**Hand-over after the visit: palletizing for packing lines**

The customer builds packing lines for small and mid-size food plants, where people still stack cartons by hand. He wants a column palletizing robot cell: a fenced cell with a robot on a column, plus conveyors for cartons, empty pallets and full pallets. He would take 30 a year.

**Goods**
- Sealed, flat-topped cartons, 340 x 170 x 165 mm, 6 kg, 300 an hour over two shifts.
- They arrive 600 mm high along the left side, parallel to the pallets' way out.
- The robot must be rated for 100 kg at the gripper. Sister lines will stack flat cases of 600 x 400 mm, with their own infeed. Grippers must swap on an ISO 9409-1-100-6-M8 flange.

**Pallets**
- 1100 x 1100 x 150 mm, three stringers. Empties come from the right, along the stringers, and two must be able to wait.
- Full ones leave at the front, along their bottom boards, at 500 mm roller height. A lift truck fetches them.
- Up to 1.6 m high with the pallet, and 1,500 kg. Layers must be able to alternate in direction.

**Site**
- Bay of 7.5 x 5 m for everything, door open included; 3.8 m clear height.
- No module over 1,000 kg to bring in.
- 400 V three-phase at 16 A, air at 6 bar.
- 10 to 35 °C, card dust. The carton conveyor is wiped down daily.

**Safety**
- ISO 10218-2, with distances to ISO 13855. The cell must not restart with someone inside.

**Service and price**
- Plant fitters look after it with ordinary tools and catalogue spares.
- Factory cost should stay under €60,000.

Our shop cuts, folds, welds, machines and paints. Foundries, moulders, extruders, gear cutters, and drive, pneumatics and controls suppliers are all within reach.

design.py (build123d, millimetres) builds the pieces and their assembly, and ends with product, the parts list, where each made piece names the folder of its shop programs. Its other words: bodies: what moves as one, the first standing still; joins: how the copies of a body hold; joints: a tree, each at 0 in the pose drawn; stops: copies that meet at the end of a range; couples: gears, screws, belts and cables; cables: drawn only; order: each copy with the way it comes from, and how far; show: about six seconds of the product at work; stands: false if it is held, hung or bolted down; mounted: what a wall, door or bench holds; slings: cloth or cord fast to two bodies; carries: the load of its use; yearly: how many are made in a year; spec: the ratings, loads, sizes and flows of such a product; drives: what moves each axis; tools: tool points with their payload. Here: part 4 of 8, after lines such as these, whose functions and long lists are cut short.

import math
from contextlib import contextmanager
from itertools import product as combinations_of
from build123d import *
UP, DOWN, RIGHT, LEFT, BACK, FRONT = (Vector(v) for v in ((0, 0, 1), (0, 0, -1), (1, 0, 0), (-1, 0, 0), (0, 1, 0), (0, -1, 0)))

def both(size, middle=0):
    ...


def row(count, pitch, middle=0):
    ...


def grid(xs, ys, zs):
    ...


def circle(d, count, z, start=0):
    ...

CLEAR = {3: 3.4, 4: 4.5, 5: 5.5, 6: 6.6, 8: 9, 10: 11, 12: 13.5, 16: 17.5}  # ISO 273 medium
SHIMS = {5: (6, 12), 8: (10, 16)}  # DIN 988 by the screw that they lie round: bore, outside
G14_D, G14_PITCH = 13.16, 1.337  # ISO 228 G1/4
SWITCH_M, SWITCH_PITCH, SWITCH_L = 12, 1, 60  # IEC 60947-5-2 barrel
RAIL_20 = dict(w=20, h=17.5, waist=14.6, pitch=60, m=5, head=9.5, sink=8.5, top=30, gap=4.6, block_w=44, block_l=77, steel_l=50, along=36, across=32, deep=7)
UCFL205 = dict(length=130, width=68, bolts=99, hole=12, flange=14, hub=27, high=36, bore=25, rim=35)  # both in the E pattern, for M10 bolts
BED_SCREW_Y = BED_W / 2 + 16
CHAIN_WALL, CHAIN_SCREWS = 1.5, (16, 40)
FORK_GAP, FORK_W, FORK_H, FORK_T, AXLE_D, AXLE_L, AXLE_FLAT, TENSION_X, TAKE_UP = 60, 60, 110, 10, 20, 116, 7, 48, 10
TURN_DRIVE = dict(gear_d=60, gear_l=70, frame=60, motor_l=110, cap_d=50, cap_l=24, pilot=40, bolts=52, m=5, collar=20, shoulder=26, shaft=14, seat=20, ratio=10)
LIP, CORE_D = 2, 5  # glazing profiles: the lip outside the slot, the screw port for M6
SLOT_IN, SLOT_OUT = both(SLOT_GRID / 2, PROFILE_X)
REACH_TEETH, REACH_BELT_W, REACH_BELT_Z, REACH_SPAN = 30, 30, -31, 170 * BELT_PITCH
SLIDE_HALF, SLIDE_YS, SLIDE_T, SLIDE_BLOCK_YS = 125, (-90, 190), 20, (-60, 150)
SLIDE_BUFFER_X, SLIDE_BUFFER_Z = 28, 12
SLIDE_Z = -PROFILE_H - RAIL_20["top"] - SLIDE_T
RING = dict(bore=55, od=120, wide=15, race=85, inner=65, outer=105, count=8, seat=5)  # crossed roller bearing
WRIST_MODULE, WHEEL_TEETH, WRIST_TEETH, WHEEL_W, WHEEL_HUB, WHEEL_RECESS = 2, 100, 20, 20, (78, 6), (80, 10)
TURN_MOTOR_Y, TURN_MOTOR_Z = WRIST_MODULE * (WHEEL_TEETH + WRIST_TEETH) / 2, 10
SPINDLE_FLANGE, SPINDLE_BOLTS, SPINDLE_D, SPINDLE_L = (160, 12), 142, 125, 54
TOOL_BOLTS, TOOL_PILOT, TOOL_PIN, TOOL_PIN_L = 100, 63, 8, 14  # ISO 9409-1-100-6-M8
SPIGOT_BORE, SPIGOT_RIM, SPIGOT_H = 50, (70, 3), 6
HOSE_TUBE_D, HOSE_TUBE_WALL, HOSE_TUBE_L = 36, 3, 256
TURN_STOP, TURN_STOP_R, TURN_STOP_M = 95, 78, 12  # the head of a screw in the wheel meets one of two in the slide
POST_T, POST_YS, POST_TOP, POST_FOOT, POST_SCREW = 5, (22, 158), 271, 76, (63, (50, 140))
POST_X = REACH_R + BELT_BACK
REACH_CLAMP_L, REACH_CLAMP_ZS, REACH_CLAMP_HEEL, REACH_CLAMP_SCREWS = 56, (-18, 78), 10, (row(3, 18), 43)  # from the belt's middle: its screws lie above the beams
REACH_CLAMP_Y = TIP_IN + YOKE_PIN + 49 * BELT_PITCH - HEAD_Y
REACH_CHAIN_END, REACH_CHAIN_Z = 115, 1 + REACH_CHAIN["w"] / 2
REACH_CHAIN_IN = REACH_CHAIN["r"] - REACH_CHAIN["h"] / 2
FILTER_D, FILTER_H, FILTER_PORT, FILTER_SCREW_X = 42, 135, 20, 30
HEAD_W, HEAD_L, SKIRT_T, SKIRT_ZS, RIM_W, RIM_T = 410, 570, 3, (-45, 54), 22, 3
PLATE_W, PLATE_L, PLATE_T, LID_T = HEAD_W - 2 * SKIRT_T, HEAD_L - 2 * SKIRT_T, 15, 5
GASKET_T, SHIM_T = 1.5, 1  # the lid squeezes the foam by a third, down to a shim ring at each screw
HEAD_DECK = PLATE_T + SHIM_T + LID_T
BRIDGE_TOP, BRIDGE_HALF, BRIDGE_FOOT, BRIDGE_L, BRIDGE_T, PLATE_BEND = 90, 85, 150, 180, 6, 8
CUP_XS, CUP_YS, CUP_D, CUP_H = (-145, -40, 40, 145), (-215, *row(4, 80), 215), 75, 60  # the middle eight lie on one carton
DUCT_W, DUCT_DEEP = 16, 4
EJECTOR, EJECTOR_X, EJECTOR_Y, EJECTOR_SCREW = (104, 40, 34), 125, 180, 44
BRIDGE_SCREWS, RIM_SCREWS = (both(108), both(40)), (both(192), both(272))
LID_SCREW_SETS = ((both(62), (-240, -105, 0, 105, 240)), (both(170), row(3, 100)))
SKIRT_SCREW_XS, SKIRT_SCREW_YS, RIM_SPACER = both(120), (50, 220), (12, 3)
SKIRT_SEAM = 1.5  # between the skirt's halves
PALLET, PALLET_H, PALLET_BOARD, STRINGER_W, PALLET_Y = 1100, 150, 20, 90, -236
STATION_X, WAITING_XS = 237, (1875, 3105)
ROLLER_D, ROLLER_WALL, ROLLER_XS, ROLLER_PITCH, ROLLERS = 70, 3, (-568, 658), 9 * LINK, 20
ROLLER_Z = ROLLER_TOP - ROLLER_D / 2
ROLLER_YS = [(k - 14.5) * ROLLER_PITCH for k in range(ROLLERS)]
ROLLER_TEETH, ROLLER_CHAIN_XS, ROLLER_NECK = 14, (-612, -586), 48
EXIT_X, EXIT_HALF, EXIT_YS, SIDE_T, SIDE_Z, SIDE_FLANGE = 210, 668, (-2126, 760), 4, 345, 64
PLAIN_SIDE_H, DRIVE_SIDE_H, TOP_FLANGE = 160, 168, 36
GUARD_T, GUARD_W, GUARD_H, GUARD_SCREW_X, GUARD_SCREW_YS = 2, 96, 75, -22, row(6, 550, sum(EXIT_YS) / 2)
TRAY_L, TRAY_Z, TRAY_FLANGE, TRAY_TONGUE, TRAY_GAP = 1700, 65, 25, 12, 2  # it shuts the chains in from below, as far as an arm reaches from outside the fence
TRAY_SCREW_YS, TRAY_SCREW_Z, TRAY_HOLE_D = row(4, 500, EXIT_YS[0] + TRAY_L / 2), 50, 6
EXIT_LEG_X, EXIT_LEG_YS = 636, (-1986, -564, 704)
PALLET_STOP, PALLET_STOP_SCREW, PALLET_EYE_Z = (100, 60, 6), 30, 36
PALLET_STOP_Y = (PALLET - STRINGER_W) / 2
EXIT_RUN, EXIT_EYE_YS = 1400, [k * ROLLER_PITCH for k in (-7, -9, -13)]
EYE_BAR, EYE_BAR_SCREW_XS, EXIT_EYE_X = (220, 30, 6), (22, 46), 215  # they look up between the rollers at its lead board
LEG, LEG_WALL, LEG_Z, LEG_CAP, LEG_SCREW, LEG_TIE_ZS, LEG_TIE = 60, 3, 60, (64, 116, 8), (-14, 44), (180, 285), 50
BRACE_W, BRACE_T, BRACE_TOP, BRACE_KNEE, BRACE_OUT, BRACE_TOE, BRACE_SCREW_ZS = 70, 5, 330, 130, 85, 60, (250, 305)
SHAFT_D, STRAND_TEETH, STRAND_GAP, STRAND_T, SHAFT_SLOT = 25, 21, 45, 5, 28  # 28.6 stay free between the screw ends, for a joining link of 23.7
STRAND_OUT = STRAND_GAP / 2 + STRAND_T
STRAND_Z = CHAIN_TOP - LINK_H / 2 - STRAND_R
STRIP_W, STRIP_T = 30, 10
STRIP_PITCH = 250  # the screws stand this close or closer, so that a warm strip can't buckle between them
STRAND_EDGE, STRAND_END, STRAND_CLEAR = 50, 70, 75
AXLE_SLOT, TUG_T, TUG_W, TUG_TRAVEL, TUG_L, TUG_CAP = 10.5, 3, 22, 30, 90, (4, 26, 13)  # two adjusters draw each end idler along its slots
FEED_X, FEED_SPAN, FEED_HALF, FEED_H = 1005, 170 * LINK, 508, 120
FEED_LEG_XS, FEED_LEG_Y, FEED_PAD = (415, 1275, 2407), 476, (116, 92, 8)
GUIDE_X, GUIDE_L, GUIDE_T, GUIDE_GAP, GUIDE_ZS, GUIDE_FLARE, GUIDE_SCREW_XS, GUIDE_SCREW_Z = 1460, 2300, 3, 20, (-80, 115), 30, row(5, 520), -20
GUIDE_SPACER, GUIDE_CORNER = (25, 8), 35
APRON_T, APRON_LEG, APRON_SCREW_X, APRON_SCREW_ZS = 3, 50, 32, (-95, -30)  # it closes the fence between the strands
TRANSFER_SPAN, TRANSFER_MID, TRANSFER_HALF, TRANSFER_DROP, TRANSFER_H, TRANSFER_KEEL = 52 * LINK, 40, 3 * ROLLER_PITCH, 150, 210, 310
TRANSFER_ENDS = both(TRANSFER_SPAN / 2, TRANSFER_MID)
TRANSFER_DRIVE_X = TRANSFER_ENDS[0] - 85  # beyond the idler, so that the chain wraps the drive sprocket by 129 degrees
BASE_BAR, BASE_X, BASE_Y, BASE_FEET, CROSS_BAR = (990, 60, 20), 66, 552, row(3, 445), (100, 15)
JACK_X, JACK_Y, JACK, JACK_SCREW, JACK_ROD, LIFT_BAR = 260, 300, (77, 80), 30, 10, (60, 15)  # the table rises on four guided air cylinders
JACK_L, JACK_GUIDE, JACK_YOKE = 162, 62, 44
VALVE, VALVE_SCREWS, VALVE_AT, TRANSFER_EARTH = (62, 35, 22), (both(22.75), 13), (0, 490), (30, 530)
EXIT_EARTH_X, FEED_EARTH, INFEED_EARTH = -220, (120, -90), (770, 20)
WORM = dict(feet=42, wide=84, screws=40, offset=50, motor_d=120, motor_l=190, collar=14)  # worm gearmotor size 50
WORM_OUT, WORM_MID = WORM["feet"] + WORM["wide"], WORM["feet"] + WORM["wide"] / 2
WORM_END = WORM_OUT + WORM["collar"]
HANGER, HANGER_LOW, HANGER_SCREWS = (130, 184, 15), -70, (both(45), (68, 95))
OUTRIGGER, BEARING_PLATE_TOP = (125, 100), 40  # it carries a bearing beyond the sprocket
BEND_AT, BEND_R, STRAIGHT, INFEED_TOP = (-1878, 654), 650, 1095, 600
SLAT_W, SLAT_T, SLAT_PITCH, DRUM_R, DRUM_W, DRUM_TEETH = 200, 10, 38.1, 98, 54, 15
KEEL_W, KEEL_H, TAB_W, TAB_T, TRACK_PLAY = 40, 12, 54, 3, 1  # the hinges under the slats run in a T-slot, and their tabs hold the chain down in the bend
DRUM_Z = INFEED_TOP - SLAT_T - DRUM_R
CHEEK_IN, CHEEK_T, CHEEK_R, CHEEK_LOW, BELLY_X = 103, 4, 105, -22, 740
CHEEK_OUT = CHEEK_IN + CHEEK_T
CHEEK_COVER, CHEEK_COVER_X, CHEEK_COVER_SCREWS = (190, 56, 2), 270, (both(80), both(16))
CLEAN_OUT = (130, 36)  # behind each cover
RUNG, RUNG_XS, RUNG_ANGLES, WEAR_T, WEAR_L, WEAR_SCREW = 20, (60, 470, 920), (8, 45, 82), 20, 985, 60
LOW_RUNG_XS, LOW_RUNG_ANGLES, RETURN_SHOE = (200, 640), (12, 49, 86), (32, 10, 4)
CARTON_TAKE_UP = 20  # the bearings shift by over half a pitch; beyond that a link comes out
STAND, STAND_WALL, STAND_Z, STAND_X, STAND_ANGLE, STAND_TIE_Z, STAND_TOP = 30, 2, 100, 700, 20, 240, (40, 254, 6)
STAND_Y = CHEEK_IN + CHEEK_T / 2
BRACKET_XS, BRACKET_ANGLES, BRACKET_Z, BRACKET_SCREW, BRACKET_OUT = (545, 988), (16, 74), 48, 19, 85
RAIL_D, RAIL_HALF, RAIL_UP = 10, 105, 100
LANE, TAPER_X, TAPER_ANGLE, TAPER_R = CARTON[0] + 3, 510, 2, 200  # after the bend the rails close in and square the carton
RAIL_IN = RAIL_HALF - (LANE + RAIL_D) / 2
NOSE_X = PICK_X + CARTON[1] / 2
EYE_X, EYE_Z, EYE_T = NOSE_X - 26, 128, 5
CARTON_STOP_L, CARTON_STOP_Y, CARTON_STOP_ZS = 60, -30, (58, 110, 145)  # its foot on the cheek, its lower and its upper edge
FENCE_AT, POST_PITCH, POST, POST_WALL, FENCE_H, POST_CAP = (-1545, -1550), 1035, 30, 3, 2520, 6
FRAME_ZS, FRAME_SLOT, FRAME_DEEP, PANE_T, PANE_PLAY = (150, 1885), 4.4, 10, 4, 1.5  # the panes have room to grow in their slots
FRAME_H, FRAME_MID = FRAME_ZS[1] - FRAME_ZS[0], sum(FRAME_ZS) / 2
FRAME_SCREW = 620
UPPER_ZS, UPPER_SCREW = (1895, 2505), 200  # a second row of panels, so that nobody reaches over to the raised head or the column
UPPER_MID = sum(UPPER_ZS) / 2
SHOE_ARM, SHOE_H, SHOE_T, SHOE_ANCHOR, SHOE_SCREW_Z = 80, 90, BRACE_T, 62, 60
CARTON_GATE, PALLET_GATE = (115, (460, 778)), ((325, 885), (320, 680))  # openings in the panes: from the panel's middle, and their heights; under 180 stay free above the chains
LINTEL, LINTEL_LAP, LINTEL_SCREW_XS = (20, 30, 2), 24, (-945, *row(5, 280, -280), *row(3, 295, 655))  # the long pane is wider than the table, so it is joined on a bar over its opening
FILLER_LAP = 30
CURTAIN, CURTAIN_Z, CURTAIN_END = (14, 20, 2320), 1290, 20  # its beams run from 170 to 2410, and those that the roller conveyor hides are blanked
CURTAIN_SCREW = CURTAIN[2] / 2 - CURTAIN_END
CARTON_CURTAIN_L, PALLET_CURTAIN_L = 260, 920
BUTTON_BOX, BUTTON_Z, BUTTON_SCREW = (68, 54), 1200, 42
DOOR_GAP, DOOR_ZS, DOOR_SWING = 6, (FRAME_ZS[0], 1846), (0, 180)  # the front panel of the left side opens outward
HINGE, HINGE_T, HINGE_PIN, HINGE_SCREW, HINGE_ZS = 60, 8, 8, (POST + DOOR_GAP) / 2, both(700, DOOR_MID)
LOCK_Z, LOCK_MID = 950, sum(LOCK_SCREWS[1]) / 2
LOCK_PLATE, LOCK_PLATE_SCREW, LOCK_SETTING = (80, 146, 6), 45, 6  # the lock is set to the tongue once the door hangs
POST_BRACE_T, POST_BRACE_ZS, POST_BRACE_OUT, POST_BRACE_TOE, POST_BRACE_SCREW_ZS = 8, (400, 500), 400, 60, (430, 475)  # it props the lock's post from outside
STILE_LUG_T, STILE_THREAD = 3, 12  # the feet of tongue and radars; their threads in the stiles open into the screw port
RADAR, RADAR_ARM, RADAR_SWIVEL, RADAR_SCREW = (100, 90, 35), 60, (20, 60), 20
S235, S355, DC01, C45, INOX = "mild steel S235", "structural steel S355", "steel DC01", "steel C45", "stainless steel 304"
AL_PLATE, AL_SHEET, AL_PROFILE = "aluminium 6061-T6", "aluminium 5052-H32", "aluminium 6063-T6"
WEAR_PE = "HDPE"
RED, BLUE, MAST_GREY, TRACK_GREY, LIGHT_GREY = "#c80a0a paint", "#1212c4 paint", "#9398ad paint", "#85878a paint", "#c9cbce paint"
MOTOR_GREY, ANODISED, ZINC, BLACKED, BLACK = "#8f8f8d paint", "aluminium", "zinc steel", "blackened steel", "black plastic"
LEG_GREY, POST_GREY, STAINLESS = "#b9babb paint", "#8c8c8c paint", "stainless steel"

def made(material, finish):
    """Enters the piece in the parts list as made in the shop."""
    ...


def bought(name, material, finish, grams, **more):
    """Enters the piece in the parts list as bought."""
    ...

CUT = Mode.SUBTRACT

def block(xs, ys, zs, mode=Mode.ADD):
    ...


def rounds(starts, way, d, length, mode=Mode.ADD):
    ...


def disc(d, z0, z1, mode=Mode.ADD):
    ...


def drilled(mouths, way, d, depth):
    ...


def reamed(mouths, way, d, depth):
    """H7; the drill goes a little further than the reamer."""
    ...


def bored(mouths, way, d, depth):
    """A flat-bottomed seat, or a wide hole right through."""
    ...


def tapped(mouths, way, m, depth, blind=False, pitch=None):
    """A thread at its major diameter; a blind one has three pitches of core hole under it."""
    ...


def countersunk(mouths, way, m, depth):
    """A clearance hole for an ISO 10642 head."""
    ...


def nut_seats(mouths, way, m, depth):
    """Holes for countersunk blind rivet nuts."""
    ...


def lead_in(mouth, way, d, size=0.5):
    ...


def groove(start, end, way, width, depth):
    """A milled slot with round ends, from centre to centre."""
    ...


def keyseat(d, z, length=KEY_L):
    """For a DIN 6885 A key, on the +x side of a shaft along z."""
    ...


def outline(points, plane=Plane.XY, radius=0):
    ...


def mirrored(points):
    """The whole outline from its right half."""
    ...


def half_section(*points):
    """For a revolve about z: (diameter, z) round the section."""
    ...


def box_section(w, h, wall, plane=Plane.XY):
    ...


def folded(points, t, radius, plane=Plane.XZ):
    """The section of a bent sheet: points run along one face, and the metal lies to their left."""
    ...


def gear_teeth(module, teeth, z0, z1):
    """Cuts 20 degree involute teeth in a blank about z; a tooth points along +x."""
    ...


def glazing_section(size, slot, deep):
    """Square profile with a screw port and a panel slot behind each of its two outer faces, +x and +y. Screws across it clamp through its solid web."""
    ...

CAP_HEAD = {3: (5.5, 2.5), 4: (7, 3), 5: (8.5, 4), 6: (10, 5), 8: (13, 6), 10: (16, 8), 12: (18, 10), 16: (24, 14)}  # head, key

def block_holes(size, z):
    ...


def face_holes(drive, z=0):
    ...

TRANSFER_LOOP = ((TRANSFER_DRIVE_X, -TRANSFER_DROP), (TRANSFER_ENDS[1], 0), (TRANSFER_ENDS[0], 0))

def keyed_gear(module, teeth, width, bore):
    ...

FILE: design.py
# ======================================================================== Slide and wrist

SLIDE_BLOCK_HOLES = [Vector(x + p.Y, y + p.X, 0) for x in both(SLOT_IN) for y in SLIDE_BLOCK_YS for p in block_holes(RAIL_20, 0)]
TURN_DRIVE_HOLES = [p + BACK * TURN_MOTOR_Y for p in face_holes(TURN_DRIVE)]
POST_CLAMP_HOLES = [Vector(POST_X + POST_T, REACH_CLAMP_Y + p.X, REACH_BELT_Z - SLIDE_Z + p.Y) for p in grid(*REACH_CLAMP_SCREWS, 0)]
SPINDLE_HOLES, TOOL_HOLES = circle(SPINDLE_BOLTS, 6, 0), circle(TOOL_BOLTS, 6, 0, 30)
TOOL_PIN_AT, TURN_DOG = RIGHT * TOOL_BOLTS / 2, FRONT * TURN_STOP_R
TURN_STOP_HOLES = [TURN_DOG.rotate(Axis.Z, angle) for angle in both(TURN_STOP + 2 * math.degrees(math.asin(CAP_HEAD[TURN_STOP_M][0] / 2 / TURN_STOP_R)))]
SLIDE_BUFFER_SEATS = [(grid(both(SLIDE_BUFFER_X), y, SLIDE_BUFFER_Z), way) for y, way in zip(SLIDE_YS, (FRONT, BACK))]


@made(AL_PLATE, ANODISED)
def make_slide_plate():
    with BuildPart() as plate:
        block(both(SLIDE_HALF), SLIDE_YS, (0, SLIDE_T))
        fillet(plate.edges().filter_by(Axis.Z), 6)
        bored([(0, 0, 0)], UP, RING["od"], RING["seat"])
        bored([(0, 0, 0)], UP, RING["race"] + 5, SLIDE_T)
        lead_in((0, 0, 0), UP, RING["od"])
        bored([(0, TURN_MOTOR_Y, SLIDE_T)], DOWN, TURN_DRIVE["gear_d"] + 2, SLIDE_T - TURN_MOTOR_Z)
        bored([(0, TURN_MOTOR_Y, 0)], UP, TURN_DRIVE["pilot"], SLIDE_T)
        lead_in((0, TURN_MOTOR_Y, TURN_MOTOR_Z), DOWN, TURN_DRIVE["pilot"])
        drilled(SLIDE_BLOCK_HOLES + TURN_DRIVE_HOLES, UP, CLEAR[5], SLIDE_T)
        tapped(circle(RING["outer"], RING["count"], SLIDE_T), DOWN, 5, SLIDE_T - RING["seat"])
        tapped(grid(*POST_SCREW, SLIDE_T), DOWN, 8, SLIDE_T)
        tapped(TURN_STOP_HOLES, UP, TURN_STOP_M, SLIDE_T)
        for seats, way in SLIDE_BUFFER_SEATS:
            tapped(seats, -way, 8, 18, blind=True)
    return plate.part


@made(S235, LIGHT_GREY)
def make_slide_post():
    """It rises between the beams to the belt, and carries the air filter and the cable chain's end."""
    chain_z = REACH_CHAIN_Z - SLIDE_Z
    face = [(POST_FOOT, SLIDE_T + POST_T), (POST_X + POST_T, SLIDE_T + POST_T), (POST_X + POST_T, POST_TOP), (-REACH_CHAIN_IN, POST_TOP), (-REACH_CHAIN_IN, chain_z - 14)]
    with BuildPart() as post:
        extrude(folded(face, POST_T, POST_T, Plane.XZ.offset(-POST_YS[1])), POST_YS[1] - POST_YS[0])
        drilled(grid(*POST_SCREW, SLIDE_T), UP, CLEAR[8], POST_T)
        drilled(POST_CLAMP_HOLES, LEFT, CLEAR[5], POST_T)
        tapped(grid(both(FILTER_SCREW_X), TURN_MOTOR_Y, POST_TOP), DOWN, 5, POST_T)
        tapped(grid(-REACH_CHAIN_IN, [REACH_CHAIN_END - s for s in CHAIN_SCREWS], chain_z), RIGHT, 5, POST_T)
    return post.part


@bought("spur gear module 2, 20 teeth, 20 wide, bore 14, keyway 5", C45, BLACKED, 170)
def make_wrist_pinion():
    return keyed_gear(WRIST_MODULE, WRIST_TEETH, TURN_DRIVE["seat"], TURN_DRIVE["shaft"])


@made(C45, BLACKED)
def make_wrist_wheel():
    tip, (hub, hub_h), (recess, deep) = WRIST_MODULE * (WHEEL_TEETH + 2), WHEEL_HUB, WHEEL_RECESS
    seat, pilot, bore = WHEEL_W + hub_h, RING["bore"] - 0.03, HOSE_TUBE_D + 0.1
    section = [(recess, deep), (recess, 0.5), (recess + 1, 0), (tip, 0), (tip, WHEEL_W), (hub, WHEEL_W), (hub, seat), (pilot, seat), (pilot, seat + 4.5), (pilot - 1, seat + 5),
               (bore + 1, seat + 5), (bore, seat + 4.5), (bore, deep)]
    with BuildPart() as wheel:
        revolve(half_section(*section), Axis.Z)
        drilled(circle(RING["inner"], RING["count"], deep), UP, CLEAR[5], seat - deep)
        tapped(SPINDLE_HOLES, UP, 8, WHEEL_W)
        tapped([TURN_DOG], UP, TURN_STOP_M, WHEEL_W)
        gear_teeth(WRIST_MODULE, WHEEL_TEETH, 0, WHEEL_W)
    return wheel.part


@made(AL_PLATE, ANODISED)
def make_tool_flange():
    """The lower face is an ISO 9409-1-100-6-M8 flange."""
    (flange, t), pilot, low = SPINDLE_FLANGE, WHEEL_RECESS[0] - 0.05, -SPINDLE_L
    section = [(TOOL_PILOT, 4), (pilot - 1, 4), (pilot, 3.5), (pilot, 0), (flange, 0), (flange, -t), (SPINDLE_D, -t), (SPINDLE_D, low + 1), (SPINDLE_D - 2, low),
               (TOOL_PILOT + 1, low), (TOOL_PILOT, low + 0.5)]
    with BuildPart() as spindle:
        revolve(half_section(*section), Axis.Z)
        drilled(SPINDLE_HOLES, DOWN, CLEAR[8], t)
        tapped([p + UP * low for p in TOOL_HOLES], UP, 8, 17, blind=True)
        reamed([TOOL_PIN_AT + UP * low], UP, TOOL_PIN, TOOL_PIN_L)
    return spindle.part


@made(AL_PROFILE, ANODISED)
def make_hose_tube():
    return spacer(HOSE_TUBE_D, HOSE_TUBE_WALL, HOSE_TUBE_L)


def spacer(d, wall, length):
    with BuildPart() as tube:
        disc(d, 0, length)
        disc(d - 2 * wall, 0, length, CUT)
    return tube.part


# ======================================================================== Vacuum head

LID_HOLES = [p for xs, ys in LID_SCREW_SETS for p in grid(xs, ys, 0)]
EJECTOR_PORTS = grid(EJECTOR_X, both(EJECTOR_Y), 0)
EJECTOR_HOLES = grid(both(EJECTOR_SCREW, EJECTOR_X), both(EJECTOR_Y), 0)
HEAD_M5_HOLES = LID_HOLES + EJECTOR_HOLES + grid(*RIM_SCREWS, 0)


@made(S235, RED)
def make_head_bridge():
    foot = HEAD_DECK + BRIDGE_T
    with BuildPart() as bridge:
        extrude(folded(mirrored([(BRIDGE_FOOT, foot), (BRIDGE_HALF, foot), (BRIDGE_HALF, BRIDGE_TOP)]), BRIDGE_T, PLATE_BEND), BRIDGE_L / 2, both=True)
        bored([UP * BRIDGE_TOP], DOWN, TOOL_PILOT, BRIDGE_T)
        reamed([TOOL_PIN_AT + UP * BRIDGE_TOP], DOWN, TOOL_PIN, BRIDGE_T)
        drilled([p + UP * BRIDGE_TOP for p in TOOL_HOLES], DOWN, CLEAR[8], BRIDGE_T)
        drilled(grid(*BRIDGE_SCREWS, HEAD_DECK), UP, CLEAR[8], BRIDGE_T)
    return bridge.part


@made(C45, BLACKED)
def make_head_spigot():
    """Pressed through the bridge, it centres the head in the tool flange."""
    (rim, t), slip, tight = SPIGOT_RIM, TOOL_PILOT - 0.04, TOOL_PILOT + 0.06
    section = [(SPIGOT_BORE, SPIGOT_H), (slip - 2, SPIGOT_H), (slip, SPIGOT_H - 1), (slip, 0), (tight, -0.5), (tight, -BRIDGE_T), (rim, -BRIDGE_T), (rim, -BRIDGE_T - t), (SPIGOT_BORE, -BRIDGE_T - t)]
    with BuildPart() as spigot:
        revolve(half_section(*section), Axis.Z)
    return spigot.part


@bought(f"ISO2338 {TOOL_PIN}x{TOOL_PIN_L}", "steel", "ground steel", 5.5)
def make_dowel_pin():
    with BuildPart() as pin:
        disc(TOOL_PIN, 0, TOOL_PIN_L)
        chamfer(pin.edges().filter_by(GeomType.CIRCLE), 0.5)
    return pin.part


def head_plate(t):
    with BuildSketch() as shape:
        RectangleRounded(PLATE_W, PLATE_L, 2 * SKIRT_T)
    extrude(shape.sketch, t)


@made(AL_PLATE, ANODISED)
def make_vacuum_plate():
    """One duct to the middle eight cups, and one to the sixteen round them, for larger loads."""
    (x, far_x), (y, far_y) = CUP_XS[-2:], CUP_YS[-2:]
    middle = [(-x, y), (-x, -y), (x, -y), (x, y), (EJECTOR_X, EJECTOR_Y)]
    outer = [(far_x, far_y), (-far_x, far_y), (-far_x, -far_y), (far_x, -far_y), (far_x, y)]
    with BuildPart() as plate:
        head_plate(PLATE_T)
        for duct in (middle, outer, [(far_x, -EJECTOR_Y), (EJECTOR_X, -EJECTOR_Y)]):
            for start, end in zip(duct, duct[1:]):
                groove(Vector(*start, PLATE_T), Vector(*end, PLATE_T), DOWN, DUCT_W, DUCT_DEEP)
        drilled(grid(*BRIDGE_SCREWS, PLATE_T), DOWN, CLEAR[8], PLATE_T)
        tapped(grid(CUP_XS, CUP_YS, 0), UP, G14_D, PLATE_T - DUCT_DEEP, pitch=G14_PITCH)  # G1/4
        tapped(HEAD_M5_HOLES, UP, 5, PLATE_T)
        for side in (-1, 1):
            tapped(grid(SKIRT_SCREW_XS, side * PLATE_L / 2, PLATE_T / 2), FRONT * side, 5, 11, blind=True)
            tapped(grid(side * PLATE_W / 2, [s * y for s in (-1, 1) for y in SKIRT_SCREW_YS], PLATE_T / 2), LEFT * side, 5, 11, blind=True)
    return plate.part


def duct_cover(t, small, large):
    with BuildPart() as cover:
        head_plate(t)
        drilled(HEAD_M5_HOLES, UP, small, t)
        drilled(grid(*BRIDGE_SCREWS, 0), UP, large, t)
        drilled(EJECTOR_PORTS, UP, CLEAR[8], t)
    return cover.part


@made("foam", "black rubber")
def make_vacuum_gasket():
    """Closed-cell EPDM, at its free thickness."""
    return duct_cover(GASKET_T, SHIMS[5][1], SHIMS[8][1])


@made(AL_SHEET, ANODISED)
def make_vacuum_lid():
    return duct_cover(LID_T, CLEAR[5], CLEAR[8])


@made(AL_SHEET, RED)
def make_head_skirt():
    """Half of it."""
    with BuildPart() as skirt:
        extrude(folded(mirrored([(HEAD_W / 2, SKIRT_SEAM / 2), (HEAD_W / 2, HEAD_L / 2)]), SKIRT_T, SKIRT_T + 1, Plane.XY.offset(SKIRT_ZS[0])), SKIRT_ZS[1] - SKIRT_ZS[0])
        drilled(grid(SKIRT_SCREW_XS, HEAD_L / 2, PLATE_T / 2), FRONT, CLEAR[5], SKIRT_T)
        for side in (-1, 1):
            drilled(grid(side * HEAD_W / 2, SKIRT_SCREW_YS, PLATE_T / 2), LEFT * side, CLEAR[5], SKIRT_T)
    return skirt.part


@made(AL_SHEET, ANODISED)
def make_head_rim():
    with BuildPart() as rim:
        with BuildSketch():
            RectangleRounded(HEAD_W, HEAD_L, 2 * SKIRT_T + 1)
            RectangleRounded(HEAD_W - 2 * RIM_W, HEAD_L - 2 * RIM_W, SKIRT_T, mode=CUT)
        extrude(amount=RIM_T)
        drilled(grid(*RIM_SCREWS, 0), UP, CLEAR[5], RIM_T)
    return rim.part


@made(AL_PROFILE, ANODISED)
def make_rim_spacer():
    return spacer(*RIM_SPACER, SKIRT_ZS[1] - HEAD_DECK)


# ======================================================================== Roller conveyor

EXIT_L = EXIT_YS[1] - EXIT_YS[0]
EXIT_SECTION = Plane.XZ.offset(-EXIT_YS[1])
LEG_CAP_HOLES = grid(LEG_SCREW[0], both(LEG_SCREW[1]), 0)
GUARD_HOLES = grid(GUARD_SCREW_X, GUARD_SCREW_YS, 0)
PALLET_STOP_HOLES = grid(GUARD_SCREW_X, both(PALLET_STOP_SCREW), 0)
STOP_SEAT_HOLES = [p + BACK * y for y in both(PALLET_STOP_Y) for p in PALLET_STOP_HOLES]
PALLET_STOP_X = STATION_X - PALLET / 2 - EXIT_X + EXIT_HALF
ROLLER_DRIVE_WAY = BACK.rotate(Axis.X, -4 * 360 / ROLLER_TEETH)  # from the last roller to the gearmotor
ROLLER_DRIVE_AT = Vector(0, ROLLER_YS[-1], ROLLER_Z) + ROLLER_DRIVE_WAY * ROLLER_PITCH
HANGER_HOLES = grid(0, *HANGER_SCREWS)
EYE_BAR_HOLES = grid(EYE_BAR_SCREW_XS, EXIT_EYE_YS, SIDE_T)
TRAY_HOLES, TRAY_EDGE = grid(0, TRAY_SCREW_YS, TRAY_SCREW_Z), DRIVE_SIDE_H + GUARD_T - GUARD_H - TRAY_GAP


def curtain_notch(z0, z1):
    """The light curtain passes the edge of the drive side."""
    block((-TOP_FLANGE, CURTAIN[0] + 2 - TOP_FLANGE), both(CURTAIN[1], FENCE_AT[1] - PALLET_Y), (z0, z1), CUT)


def conveyor_side(face, side):
    """The web's inner face is x = 0 and the flange's underside z = 0."""
    extrude(folded(face, SIDE_T, SIDE_T, EXIT_SECTION), EXIT_L)
    drilled(grid(0, ROLLER_YS, ROLLER_Z - SIDE_Z), RIGHT * side, CLEAR[10], SIDE_T)
    drilled([Vector(side * (EXIT_LEG_X + p.X - EXIT_HALF), y + p.Y, 0) for y in EXIT_LEG_YS for p in LEG_CAP_HOLES], UP, CLEAR[8], SIDE_T)


@made(S235, BLUE)
def make_conveyor_plain_side():
    with BuildPart() as side:
        conveyor_side([(SIDE_T - SIDE_FLANGE, 0), (SIDE_T, 0), (SIDE_T, PLAIN_SIDE_H)], 1)
    return side.part


@made(S235, BLUE)
def make_conveyor_drive_side():
    under = DRIVE_SIDE_H - SIDE_T
    with BuildPart() as side:
        conveyor_side([(-TOP_FLANGE, under), (-SIDE_T, under), (-SIDE_T, 0), (SIDE_FLANGE - SIDE_T, 0)], -1)
        drilled([ROLLER_DRIVE_AT + p + DOWN * SIDE_Z for p in HANGER_HOLES], LEFT, CLEAR[8], SIDE_T)
        drilled(EYE_BAR_HOLES, DOWN, CLEAR[6], SIDE_T)
        tapped(TRAY_HOLES, LEFT, 5, SIDE_T)
        curtain_notch(under, DRIVE_SIDE_H)
        nut_seats([p + UP * DRIVE_SIDE_H for p in GUARD_HOLES + STOP_SEAT_HOLES], DOWN, 6, SIDE_T)
    return side.part


@made(DC01, BLUE)
def make_chain_guard():
    with BuildPart() as guard:
        extrude(folded([(GUARD_W, GUARD_T - GUARD_H), (GUARD_W, GUARD_T), (-TOP_FLANGE, GUARD_T)], GUARD_T, GUARD_T, EXIT_SECTION), EXIT_L)
        with BuildSketch(Plane.YZ.offset(GUARD_W)):  # it combs down between the rollers
            with Locations(*[(y, ROLLER_Z - SIDE_Z - DRIVE_SIDE_H) for y in ROLLER_YS]):
                SlotCenterPoint((0, -GUARD_H), (0, 0), ROLLER_NECK + 4)
        extrude(amount=-GUARD_T, mode=CUT)
        curtain_notch(0, GUARD_T)
        drilled(GUARD_HOLES + STOP_SEAT_HOLES, UP, CLEAR[6], GUARD_T)
    return guard.part


@made(DC01, BLUE)
def make_chain_tray():
    start, end = EXIT_YS[0], EXIT_YS[0] + TRAY_L
    necks = [y for y in ROLLER_YS if y < end]
    section = [(GUARD_T, TRAY_Z - TRAY_FLANGE), (GUARD_T, TRAY_Z), (GUARD_W, TRAY_Z), (GUARD_W, TRAY_EDGE + TRAY_TONGUE)]
    with BuildPart() as tray:
        extrude(folded(section, GUARD_T, GUARD_T, Plane.XZ.offset(-end)), TRAY_L)
        with BuildSketch(Plane.YZ.offset(GUARD_W)):  # a tongue rises into each slot of the guard
            with Locations((start, TRAY_EDGE)):
                Rectangle(TRAY_L, TRAY_TONGUE, align=Align.MIN)
            with Locations(*[(y, TRAY_EDGE) for y in necks]):
                Rectangle(ROLLER_NECK, 2 * TRAY_TONGUE, mode=CUT)
            with Locations(*[(y, ROLLER_Z - SIDE_Z) for y in necks]):
                Circle(ROLLER_NECK / 2 + TRAY_GAP)
        extrude(amount=-GUARD_T, mode=CUT)
        drilled(TRAY_HOLES, RIGHT, TRAY_HOLE_D, GUARD_T)
    return tray.part


@made(DC01, BLUE)
def make_chain_tray_end():
    inside = GUARD_W - GUARD_T
    with BuildPart() as end:
        block((TRAY_GAP, inside), (0, GUARD_T), (TRAY_Z + GUARD_T, DRIVE_SIDE_H - TRAY_GAP))
        block((inside - TRAY_GAP, inside), (0, GUARD_T), (TRAY_EDGE, DRIVE_SIDE_H), CUT)  # the guard comes down beside it
        corners = end.edges().filter_by(Axis.Y).group_by(Axis.Z)
        fillet(corners[0] + corners[-1], 3)
    return end.part


@made(S235, BLUE)
def make_pallet_stop():
    w, h, t = PALLET_STOP
    with BuildPart() as stop:
        extrude(folded([(-TOP_FLANGE, 0), (PALLET_STOP_X, 0), (PALLET_STOP_X, h)], t, PLATE_BEND), w / 2, both=True)
        drilled(PALLET_STOP_HOLES, UP, CLEAR[6], t)
        tapped([(PALLET_STOP_X, 0, PALLET_EYE_Z)], LEFT, SWITCH_M, t, pitch=SWITCH_PITCH)
    return stop.part


@made(S235, ZINC)
def make_photocell_bar():
    length, w, t = EYE_BAR
    with BuildPart() as bar:
        block((EXIT_EYE_X + w / 2 - length, EXIT_EYE_X + w / 2), both(w / 2), (-t, 0))
        tapped(grid(EYE_BAR_SCREW_XS, 0, 0), DOWN, 6, t)
        tapped([(EXIT_EYE_X, 0, 0)], DOWN, SWITCH_M, t, pitch=SWITCH_PITCH)
    return bar.part


@made(S235, ZINC)
def make_roller_tube():
    return spacer(ROLLER_D, ROLLER_WALL, ROLLER_XS[1] - ROLLER_XS[0])


@made(S235, ZINC)
def make_roller_axle():
    with BuildPart() as axle:
        disc(AXLE_D, *both(EXIT_HALF))
        for way in (UP, DOWN):
            tapped([way * -EXIT_HALF], way, 10, 20, blind=True)
    return axle.part


@made(S235, BLUE)
def make_gearmotor_hanger():
    w, h, t = HANGER
    with BuildPart() as hanger:
        block((-t, 0), both(w / 2), (HANGER_LOW, HANGER_LOW + h))
        fillet(hanger.edges().filter_by(Axis.X), 8)
        rounds([(0, 0, 0)], LEFT, SHAFT_SLOT + 8, t, CUT)
        tapped(HANGER_HOLES + grid(0, both(WORM["screws"]), both(WORM["screws"])), LEFT, 8, t)
    return hanger.part


@made(S235, BLUE)
def make_hanger_outrigger():
    length, w = OUTRIGGER
    with BuildPart() as bar:
        block((0, length), both(w / 2), (HANGER_LOW, HANGER_LOW + HANGER[2]))
    return bar.part


@made(S235, BLUE)
def make_bearing_plate():
    w, _, t = HANGER
    with BuildPart() as plate:
        block((-t, 0), both(w / 2), (HANGER_LOW + t, BEARING_PLATE_TOP))
        fillet(plate.edges().filter_by(Axis.X), 8)
        rounds([(0, 0, 0)], LEFT, SHAFT_SLOT + 8, t, CUT)
        tapped(grid(0, both(UCFL205["bolts"] / 2), 0), LEFT, 10, t)
    return plate.part


def keyed_shaft(z0, z1, keys):
    """Bright bar, h9: a slip fit in its bearings and hubs."""
    with BuildPart() as shaft:
        disc(SHAFT_D, z0, z1)
        for z in keys:
            keyseat(SHAFT_D, z)
    return shaft.part


STUB_SPROCKET_Z = -EXIT_HALF - SIDE_T - HANGER[2] - ROLLER_CHAIN_XS[1]
STUB_BEARING_Z = -HANGER[2] - OUTRIGGER[0]


@made(C45, "steel")
def make_roller_drive_shaft():
    return keyed_shaft(STUB_BEARING_Z - UCFL205["high"], WORM_END, (STUB_SPROCKET_Z, WORM_MID))


LEG_TOPS = SIDE_Z - LEG_CAP[2], STRAND_Z - FEED_H - FEED_PAD[2] - LEG_CAP[2]


@made(S235, LEG_GREY)
def make_roller_conveyor_leg():
    with BuildPart() as leg:
        extrude(box_section(LEG, LEG, LEG_WALL), LEG_TOPS[0] - LEG_Z)
        nut_seats(grid(LEG / 2, 0, [z - LEG_Z for z in BRACE_SCREW_ZS]), LEFT, 6, LEG_WALL)
    return leg.part


@made(S235, LEG_GREY)
def make_chain_conveyor_leg():
    with BuildPart() as leg:
        extrude(box_section(LEG, LEG, LEG_WALL), LEG_TOPS[1] - LEG_Z)
    return leg.part


@made(S235, LEG_GREY)
def make_leg_cap():
    w, length, t = LEG_CAP
    with BuildPart() as cap:
        block(both(w / 2), both(length / 2), (0, t))
        fillet(cap.edges().filter_by(Axis.Z), 5)
        tapped(LEG_CAP_HOLES, UP, 8, t)
    return cap.part


@made(S235, LEG_GREY)
def make_roller_conveyor_tie():
    with BuildPart() as tie:
        extrude(box_section(LEG_TIE, LEG_TIE, LEG_WALL, Plane.YZ), EXIT_LEG_X - LEG / 2, both=True)
        nut_seats(grid((*both(BED_SCREW_Y), EXIT_EARTH_X), LEG_TIE / 2, 0), FRONT, 6, LEG_WALL)
    return tie.part


@made(S235, LEG_GREY)
def make_chain_conveyor_tie():
    with BuildPart() as tie:
        extrude(box_section(LEG_TIE, LEG_TIE, LEG_WALL, Plane.YZ), FEED_LEG_Y - LEG / 2, both=True)
        drilled([(0, 0, -LEG_TIE / 2)], UP, 5, LEG_WALL)  # vent
    return tie.part


BRACE_ANCHOR_X = BRACE_OUT + BRACE_TOE - 22


@made(S235, BLUE)
def make_floor_brace():
    with BuildPart() as brace:
        extrude(folded([(0, BRACE_TOP), (0, BRACE_KNEE), (BRACE_OUT, 0), (BRACE_OUT + BRACE_TOE, 0)], BRACE_T, PLATE_BEND), BRACE_W / 2, both=True)
        drilled(grid(0, 0, BRACE_SCREW_ZS), RIGHT, CLEAR[6], BRACE_T)
        drilled([(BRACE_ANCHOR_X, 0, 0)], UP, CLEAR[10], BRACE_T)
    return brace.part


# ======================================================================== Chain conveyor and corner transfer; the origin is on a sprocket's axis

PANE_Y = POST / 2 - LIP - FRAME_SLOT / 2
PANE_IN, PANE_OUT = both(PANE_T / 2, PANE_Y)
APRON_X = FENCE_AT[0] + 3 * POST_PITCH + PANE_IN - LINTEL[0] - FEED_X


def strip_screws(span):
    gaps = int(span // STRIP_PITCH)
    return grid(row(gaps + 1, round((span - 3 * STRAND_CLEAR) / gaps, -1)), 0, 0)


def bearing_bolts(x, y, z):
    return grid(both(UCFL205["bolts"] / 2, x), y, z)


def gearmotor_bolts(x, y, z):
    return grid(both(WORM["screws"], x), y, both(WORM["screws"], z))


def guide_bolts(y):
    return grid([GUIDE_X + x for x in GUIDE_SCREW_XS], y, GUIDE_SCREW_Z)


def strand_holes(shaft, slot_way, idler):
    """The slots of the drive shaft and of the end idler's axle, and the bolt holes of bearing and gearmotor."""
    x, z = shaft
    with BuildSketch(Plane.XZ) as slots:
        SlotCenterPoint((x, z + slot_way * STRAND_END), shaft, SHAFT_SLOT)
        SlotCenterPoint((idler + STRAND_END, 0), (idler, 0), AXLE_SLOT)
    extrude(slots.sketch, STRAND_T, both=True, mode=CUT)
    drilled(bearing_bolts(x, STRAND_T / 2, z), FRONT, CLEAR[10], STRAND_T)
    drilled(gearmotor_bolts(x, STRAND_T / 2, z), FRONT, CLEAR[8], STRAND_T)


@made(S235, BLUE)
def make_strand_plate():
    corners = [(-STRAND_END, -FEED_H), (FEED_SPAN + STRAND_END, -FEED_H), (FEED_SPAN + STRAND_END, STRAND_EDGE), (-STRAND_END, STRAND_EDGE)]
    with BuildPart() as plate:
        extrude(outline(corners, Plane.XZ, 25), STRAND_T / 2, both=True)
        strand_holes((0, 0), 1, FEED_SPAN)
        drilled(guide_bolts(STRAND_T / 2), FRONT, CLEAR[8], STRAND_T)
        tapped([(FEED_EARTH[0], STRAND_T / 2, FEED_EARTH[1]), *grid(APRON_X + APRON_SCREW_X, STRAND_T / 2, APRON_SCREW_ZS)], FRONT, 6, STRAND_T)
    return plate.part

@made(S235, LEG_GREY)
def make_transfer_plate():
    heel, crest, end = TRANSFER_DRIVE_X - STRAND_END, TRANSFER_ENDS[0] - STRAND_EDGE, TRANSFER_ENDS[1] + STRAND_END
    corners = [(heel, -TRANSFER_H), (TRANSFER_KEEL, -TRANSFER_H), (end, -STRAND_EDGE), (end, STRAND_EDGE), (crest, STRAND_EDGE), (heel, STRAND_EDGE - TRANSFER_DROP)]
    with BuildPart() as plate:
        extrude(outline(corners, Plane.XZ, 25), STRAND_T / 2, both=True)
        strand_holes(TRANSFER_LOOP[0], -1, TRANSFER_ENDS[1])
        drilled([(TRANSFER_ENDS[0], STRAND_T / 2, 0)], FRONT, AXLE_SLOT, STRAND_T)
    return plate.part


@made(DC01, BLUE)
def make_gate_apron():
    half = FEED_HALF - STRAND_OUT
    with BuildPart() as apron:
        extrude(folded([(APRON_LEG, half), (0, half), (0, -half), (APRON_LEG, -half)], APRON_T, APRON_T, Plane.XY.offset(-FEED_H)), FEED_H + STRAND_EDGE)
        for way in (FRONT, BACK):
            drilled(grid(APRON_SCREW_X, way.Y * half, APRON_SCREW_ZS), -way, CLEAR[6], APRON_T)
        nut_seats(grid(0, both(PALLET_CURTAIN_L / 2 - CURTAIN_END), STRAND_EDGE - CURTAIN[0]), RIGHT, 5, APRON_T)
    return apron.part


def strand_tube(span):
    with BuildPart() as tube:
        extrude(box_section(STRAND_GAP, STRAND_GAP, LEG_WALL, Plane.YZ), span // 2 - STRAND_CLEAR, both=True)
        nut_seats([p + UP * STRAND_GAP / 2 for p in strip_screws(span)], DOWN, 5, LEG_WALL)
    return tube.part


def wear_strip(span):
    with BuildPart() as strip:
        block(both(span // 2 - STRAND_CLEAR), both(STRIP_W / 2), (-STRIP_T, 0))
        countersunk(strip_screws(span), DOWN, 5, STRIP_T)
    return strip.part


@made(S235, BLUE)
def make_strand_tube():
    return strand_tube(FEED_SPAN)


@made(S235, LEG_GREY)
def make_transfer_tube():
    return strand_tube(TRANSFER_SPAN)


@made(WEAR_PE, "#4c9a62 plastic")
def make_strand_wear_strip():
    return wear_strip(FEED_SPAN)


@made(WEAR_PE, "#4c9a62 plastic")
def make_transfer_wear_strip():
    return wear_strip(TRANSFER_SPAN)


@made(S235, BLUE)
def make_strand_pad():
    """It lies on a leg's cap; +x points away from the conveyor's middle."""
    length, w, t = FEED_PAD
    outer = FEED_HALF + STRAND_OUT - FEED_LEG_Y
    with BuildPart() as pad:
        block((outer - w, outer), both(length / 2), (0, t))
        drilled(LEG_CAP_HOLES, UP, CLEAR[8], t)
    return pad.part


@made(DC01, BLUE)
def make_pallet_guide():
    low, knee = GUIDE_ZS
    with BuildPart() as guide:
        extrude(folded([(GUIDE_FLARE, knee + GUIDE_FLARE), (0, knee), (0, low)], GUIDE_T, GUIDE_T, Plane.YZ), GUIDE_L / 2, both=True)
        chamfer(guide.edges().filter_by(Axis((0, 0, 0), FRONT + UP)).group_by(Axis.Z)[-1], GUIDE_CORNER)
        drilled(grid(GUIDE_SCREW_XS, 0, GUIDE_SCREW_Z), BACK, CLEAR[8], GUIDE_T)
    return guide.part


@made(S235, ZINC)
def make_guide_spacer():
    return spacer(*GUIDE_SPACER, GUIDE_GAP)


def strand_shaft(half):
    """The gearmotor sits at +z."""
    return keyed_shaft(-half - STRAND_OUT, half + STRAND_OUT + WORM_END, (-half, half, half + STRAND_OUT + WORM_MID))


@made(C45, "steel")
def make_chain_conveyor_shaft():
    return strand_shaft(FEED_HALF)


@made(C45, "steel")
def make_transfer_shaft():
    return strand_shaft(TRANSFER_HALF)


@made(S235, LEG_GREY)
def make_transfer_base_bar():
    length, w, t = BASE_BAR
    with BuildPart() as bar:
        block(both(length / 2), both(w / 2), (-t, 0))
        tapped(grid(BASE_FEET, 0, 0), DOWN, 16, t)
    return bar.part


VALVE_SEAT = Location(VALVE_AT, 180)
YOKE_YS = [y for middle in both(JACK_Y) for y in both(JACK_GUIDE, middle)]
JACK_HOLES = grid(both(JACK_SCREW), [y for middle in both(JACK_Y) for y in both(JACK_SCREW, middle)], 0)


@made(S235, LEG_GREY)
def make_transfer_cross_bar():
    w, t = CROSS_BAR
    with BuildPart() as bar:
        block(both(w / 2), both(BASE_Y + 20), (-t, 0))
        tapped([*JACK_HOLES, Vector(TRANSFER_EARTH)], DOWN, 6, t)
        tapped([(VALVE_SEAT * Pos(p)).position for p in grid(*VALVE_SCREWS, 0)], DOWN, 4, t)
    return bar.part


@made(S235, LEG_GREY)
def make_transfer_lift_bar():
    w, t = LIFT_BAR
    with BuildPart() as bar:
        block(both(w / 2), both(round(TRANSFER_HALF) + STRAND_OUT + 10), (-t, 0))
        drilled(grid(0, YOKE_YS, 0), DOWN, CLEAR[10], t)
    return bar.part


# ======================================================================== Carton conveyor; z counts from its shafts

BRACKET_HOLES = grid(both(BRACKET_SCREW), 0, BRACKET_Z)
CHEEK_COVER_AT, CHEEK_COVER_HOLES = Vector(CHEEK_COVER_X, 0, BRACKET_Z), grid(CHEEK_COVER_SCREWS[0], 0, CHEEK_COVER_SCREWS[1])


def on_bend(angle):
    """A station on the bend, counted back from the straight that feeds the robot; x runs with the cartons."""
    return Rot(0, 0, -angle) * Pos(0, -BEND_R, 0)


def bow(side, along=BRACKET_SCREW):
    """How far a bent cheek leaves its tangent, toward the bend's centre."""
    return along ** 2 / (2 * (BEND_R - side * CHEEK_OUT))


def straight_cheek(out, driven=False):
    belly, nose = Vector(BELLY_X, CHEEK_LOW), Vector(STRAIGHT, 0)
    spoke = belly - nose
    tangent = nose + (spoke.normalized() * CHEEK_R).rotate(Axis.Z, math.degrees(math.acos(CHEEK_R / spoke.length)))
    with BuildPart() as cheek:
        with BuildSketch(Plane.XZ):
            with BuildLine():
                Polyline((STRAIGHT, CHEEK_R), (0, CHEEK_R), (0, CHEEK_LOW), belly, tangent)
                ThreePointArc(tangent, (STRAIGHT + CHEEK_R, 0), (STRAIGHT, CHEEK_R))
            make_face()
            with Locations((CHEEK_COVER_X, BRACKET_Z)):
                SlotOverall(*CLEAN_OUT, mode=CUT)
            if driven:
                SlotCenterPoint((STRAIGHT, -CHEEK_R), nose, SHAFT_SLOT, mode=CUT)
            else:
                with Locations(*bearing_bolts(STRAIGHT + CARTON_TAKE_UP / 2, 0, 0)):
                    SlotCenterToCenter(CARTON_TAKE_UP, CLEAR[10], mode=CUT)
        extrude(amount=CHEEK_T / 2, both=True)
        nut_seats([p + RIGHT * x + out * CHEEK_T / 2 for x in BRACKET_XS for p in BRACKET_HOLES], -out, 6, CHEEK_T)
        tapped([CHEEK_COVER_AT + p + out * CHEEK_T / 2 for p in CHEEK_COVER_HOLES], -out, 4, CHEEK_T)
        if driven:
            drilled(bearing_bolts(STRAIGHT, CHEEK_T / 2, 0), FRONT, CLEAR[10], CHEEK_T)
            drilled(gearmotor_bolts(STRAIGHT, CHEEK_T / 2, 0), FRONT, CLEAR[8], CHEEK_T)
            nut_seats([(INFEED_EARTH[0], CHEEK_T / 2, INFEED_EARTH[1])], FRONT, 6, CHEEK_T)
    return cheek.part


@made(INOX, STAINLESS)
def make_straight_cheek():
    return straight_cheek(FRONT)


@made(INOX, STAINLESS)
def make_opposite_cheek():
    return straight_cheek(BACK)


@made(INOX, STAINLESS)
def make_drive_cheek():
    return straight_cheek(BACK, driven=True)


@made(INOX, STAINLESS)
def make_cheek_cover():
    length, h, t = CHEEK_COVER
    with BuildPart() as cover:
        with BuildSketch(Plane.XZ):
            RectangleRounded(length, h, 6)
        extrude(amount=-t)
        drilled(CHEEK_COVER_HOLES, BACK, CLEAR[4], t)
    return cover.part


def bend_section(r, w, z0, z1):
    with BuildSketch(Plane.XZ) as shape:
        with Locations((-r, (z0 + z1) / 2)):
            Rectangle(w, z1 - z0)
    revolve(shape.sketch, Axis.Z, 90)


def bent_cheek(side):
    """side is 1 toward the bend's centre."""
    with BuildPart() as cheek:
        bend_section(BEND_R - side * STAND_Y, CHEEK_T, CHEEK_LOW, CHEEK_R)
        for angle in BRACKET_ANGLES:
            nut_seats([(on_bend(angle) * Pos(p + BACK * (side * CHEEK_OUT + bow(side)))).position for p in BRACKET_HOLES], (FRONT * side).rotate(Axis.Z, -angle), 6, CHEEK_T + 1)
    return cheek.part


@made(INOX, STAINLESS)
def make_inner_bend_cheek():
    return bent_cheek(1)


@made(INOX, STAINLESS)
def make_outer_bend_cheek():
    return bent_cheek(-1)


@made(INOX, STAINLESS)
def make_rung():
    with BuildPart() as rung:
        block(both(RUNG / 2), both(CHEEK_IN), (-RUNG, 0))
        tapped(grid(0, both(WEAR_SCREW), 0), DOWN, 5, RUNG)
    return rung.part


TRACK_SLOTS = ((KEEL_W + 2 * TRACK_PLAY, 0, KEEL_H + TRACK_PLAY), (TAB_W + 4 * TRACK_PLAY, KEEL_H - TAB_T - TRACK_PLAY, KEEL_H + TRACK_PLAY))  # width, and from what depth to what


def chain_track(radius=0):
    """The T-slot under z = 0: along x, or round the bend."""
    with BuildSketch(Plane.XZ if radius else Plane.YZ) as slot:
        for width, top, floor in TRACK_SLOTS:
            with Locations((-radius, -(top + floor) / 2)):
                Rectangle(width, floor - top)
    if radius:
        revolve(slot.sketch, Axis.Z, 90, mode=CUT)
    else:
        extrude(slot.sketch, WEAR_L, mode=CUT)


@made(WEAR_PE, "white plastic")
def make_straight_wear_bed():
    with BuildPart() as bed:
        block((0, WEAR_L), both(SLAT_W / 2), (-WEAR_T, 0))
        chain_track()
        countersunk(grid(RUNG_XS, both(WEAR_SCREW), 0), DOWN, 5, WEAR_T)
    return bed.part


BEND_BED_HOLES = [(on_bend(angle) * Pos(0, y, 0)).position for angle in RUNG_ANGLES for y in both(WEAR_SCREW)]


@made(WEAR_PE, "white plastic")
def make_bend_wear_bed():
    with BuildPart() as bed:
        bend_section(BEND_R, SLAT_W, -WEAR_T, 0)
        chain_track(BEND_R)
        countersunk(BEND_BED_HOLES, DOWN, 5, WEAR_T)
    return bed.part


def return_shoe_section():
    w, h, bevel = RETURN_SHOE
    return outline(mirrored([(w / 2, 0), (w / 2, h - bevel), (w / 2 - 2 * bevel, h)]), Plane.XZ)


@made(WEAR_PE, "white plastic")
def make_return_shoe():
    with BuildPart() as shoe:
        extrude(return_shoe_section(), SLAT_W / 2 - 10, both=True)
        countersunk(grid(0, both(WEAR_SCREW), RETURN_SHOE[1]), DOWN, 5, RETURN_SHOE[1])
    return shoe.part


@made(INOX, STAINLESS)
def make_stand_top():
    w, length, t = STAND_TOP
    with BuildPart() as top:
        block(both(w / 2), both(length / 2), (-t, 0))
    return top.part


@made(INOX, STAINLESS)
def make_stand_leg():
    with BuildPart() as leg:
        extrude(box_section(STAND, STAND, STAND_WALL), DRUM_Z + CHEEK_LOW - STAND_TOP[2] - STAND_Z)
    return leg.part


@made(INOX, STAINLESS)
def make_stand_tie():
    with BuildPart() as tie:
        extrude(box_section(STAND, STAND, STAND_WALL, Plane.XZ), STAND_Y - STAND / 2, both=True)
        drilled([(0, 0, -STAND / 2)], UP, 5, STAND_WALL)  # vent
    return tie.part


@made(INOX, STAINLESS)
def make_carton_drive_shaft():
    return keyed_shaft(2 - CHEEK_IN, CHEEK_OUT + WORM_END, [0, CHEEK_OUT + WORM_MID])


@made(INOX, STAINLESS)
def make_carton_idler_shaft():
    return keyed_shaft(*both(CHEEK_IN - 2), [])


@made(INOX, STAINLESS)
def make_photocell_plate():
    """Its tongue is folded across the lane as the cartons' end stop."""
    (foot, low, top), out = CARTON_STOP_ZS, CHEEK_OUT + EYE_T
    with BuildPart() as plate:
        extrude(folded([(NOSE_X + EYE_T, CARTON_STOP_Y), (NOSE_X + EYE_T, out), (NOSE_X - CARTON_STOP_L, out)], EYE_T, PLATE_BEND, Plane.XY.offset(foot)), top - foot)
        block((NOSE_X - 2 * PLATE_BEND, NOSE_X + EYE_T), (CARTON_STOP_Y, out), (foot, low), CUT)
        tapped([(EYE_X, out, EYE_Z)], FRONT, SWITCH_M, EYE_T, pitch=SWITCH_PITCH)
    return plate.part


def carton_rail(side):
    """side is 1 toward the bend's centre."""
    r = BEND_R - side * RAIL_HALF
    lane, start = -r - side * RAIL_IN, TAPER_X - RAIL_IN / math.tan(math.radians(TAPER_ANGLE))
    with BuildPart() as rail:
        with BuildLine() as path:
            FilletPolyline((STRAIGHT, lane), (TAPER_X, lane), (start, -r), (0, -r), radius=TAPER_R)
            CenterArc((0, 0), r, 270, -90)
            Line((-r, 0), (-r, STRAIGHT))
        with BuildSketch(Plane((STRAIGHT, lane, 0), z_dir=LEFT)):
            Circle(RAIL_D / 2)
        sweep(path=path.line)
    return rail.part


@made(INOX, STAINLESS)
def make_inner_carton_rail():
    return carton_rail(1)


@made(INOX, STAINLESS)
def make_outer_carton_rail():
    return carton_rail(-1)


# ======================================================================== Fence

POST_H = FENCE_H - SHOE_T - POST_CAP
FRAME_W, LONG_FRAME_W = POST_PITCH - POST, 2 * POST_PITCH - POST
PANE_EDGE = POST - FRAME_DEEP + PANE_PLAY
PANE_Z, PANE_H = FRAME_ZS[0] + POST - FRAME_DEEP, FRAME_H - 2 * PANE_EDGE
UPPER_PANE_ZS = (UPPER_ZS[0] + POST - FRAME_DEEP, UPPER_ZS[1] - PANE_EDGE - PANE_PLAY)
LINTEL_Z = PALLET_GATE[1][1]
SEAM_Z, LINTEL_SCREW_Z = LINTEL_Z + LINTEL_LAP, LINTEL_Z + LINTEL_LAP / 2
GATE_MID = FENCE_AT[1] + POST_PITCH - PALLET_Y
FILLER_ZS = (FRAME_ZS[0] + POST + 2, CARTON_GATE[1][0])
FILLER_HOLES = grid(both(CARTON_GATE[0] + FILLER_LAP / 2), 0, (FILLER_ZS[0] + FILLER_LAP, FILLER_ZS[1] - FILLER_LAP))
CARTON_CURTAIN_Z = (INFEED_TOP + CARTON_GATE[1][1]) / 2
CARTON_CURTAIN_HOLES = grid(both(CARTON_GATE[0] + FILLER_LAP / 2), 0, both(CARTON_CURTAIN_L / 2 - CURTAIN_END, CARTON_CURTAIN_Z))
DOOR_W = FRAME_W - 2 * DOOR_GAP
HEADER_Z = FRAME_ZS[1] - POST / 2
HINGE_SCREW_ZS = [z for middle in HINGE_ZS for z in both(HINGE_SCREW, middle)]
LOCK_PLATE_HOLES = grid(POST + DOOR_GAP, 0, both(LOCK_PLATE_SCREW, LOCK_MID))


def fence_post(switches, door=False):
    with BuildPart() as post:
        extrude(box_section(POST, POST, POST_WALL), POST_H)
        for way in (RIGHT, LEFT, BACK, FRONT):
            nut_seats([way * POST / 2 + UP * z for z in both(FRAME_SCREW, FRAME_MID - SHOE_T) + both(UPPER_SCREW, UPPER_MID - SHOE_T)], -way, 5, POST_WALL)
        nut_seats([(POST / 2, 0, SHOE_SCREW_Z - SHOE_T)], LEFT, 6, POST_WALL)
        if switches:
            nut_seats(grid(POST / 2, 0, both(CURTAIN_SCREW, CURTAIN_Z - SHOE_T)), LEFT, 5, POST_WALL)
            nut_seats(grid(0, POST / 2, both(BUTTON_SCREW, BUTTON_Z - SHOE_T)), FRONT, 5, POST_WALL)
        if door:
            nut_seats(grid(-POST / 2, 0, [z - SHOE_T for z in HINGE_SCREW_ZS + [LOCK_Z + p.Z for p in LOCK_PLATE_HOLES]]), RIGHT, 6, POST_WALL)
            nut_seats(grid(0, -POST / 2, both(BUTTON_SCREW, BUTTON_Z - SHOE_T)), BACK, 5, POST_WALL)
            nut_seats(grid(POST / 2, 0, [z - SHOE_T for z in POST_BRACE_SCREW_ZS]), LEFT, 6, POST_WALL)
            drilled([(0, POST / 2, HEADER_Z - SHOE_T)], FRONT, CLEAR[6], POST_WALL)
            drilled([(0, -POST / 2, HEADER_Z - SHOE_T)], BACK, 12, POST_WALL)  # the header's screw goes in through it
    return post.part


@made(S355, POST_GREY)
def make_fence_post():
    return fence_post(switches=False)


@made(S355, POST_GREY)
def make_switch_post():
    return fence_post(switches=True)


@made(S355, POST_GREY)
def make_door_post():
    """The doorway lies toward +y. One carries the hinges and the reset, and the other, turned round, the lock."""
    return fence_post(switches=False, door=True)


def fence_stile(radar, height=FRAME_H, screw=FRAME_SCREW):
    half = height / 2 - POST
    with BuildPart() as stile:
        extrude(glazing_section(POST, FRAME_SLOT, FRAME_DEEP), half, both=True)
        drilled(grid(POST / 2, 0, both(screw)), LEFT, CLEAR[5], POST)
        for way in (UP, DOWN):
            tapped([way * -half], way, 6, 18)
        if radar:
            tapped(grid(-POST / 2, 0, both(RADAR_SCREW)), RIGHT, 4, STILE_THREAD, blind=True)
    return stile.part


@made(AL_PROFILE, ANODISED)
def make_fence_stile():
    return fence_stile(radar=False)


@made(AL_PROFILE, ANODISED)
def make_corner_stile():
    return fence_stile(radar=True)


@made(AL_PROFILE, ANODISED)
def make_upper_fence_stile():
    return fence_stile(radar=False, height=UPPER_ZS[1] - UPPER_ZS[0], screw=UPPER_SCREW)


def fence_rail(length):
    with BuildPart() as rail:
        extrude(glazing_section(POST, FRAME_SLOT, FRAME_DEEP), length / 2, both=True)
        drilled(grid(POST / 2, 0, both((length - POST) / 2)), LEFT, CLEAR[6], POST)
    return rail.part


@made(AL_PROFILE, ANODISED)
def make_fence_rail():
    return fence_rail(FRAME_W)


@made(AL_PROFILE, ANODISED)
def make_long_fence_rail():
    return fence_rail(LONG_FRAME_W)


def pane(xs, zs=(PANE_Z, PANE_Z + PANE_H), gate=None, holes=()):
    """Heights count from the floor. A gate, half width and heights, is cut about x = 0."""
    with BuildPart() as sheet:
        block(xs, (0, PANE_T), zs)
        if gate:
            extrude(outline(mirrored([(gate[0], z) for z in gate[1]]), Plane.XZ, 10), PANE_T, both=True, mode=CUT)
        if holes:
            drilled(holes, BACK, CLEAR[6], PANE_T)  # M5, with room for the sheet to grow
    return sheet.part


@made("PC", "clear")
def make_fence_pane():
    return pane(both(FRAME_W / 2 - PANE_EDGE))
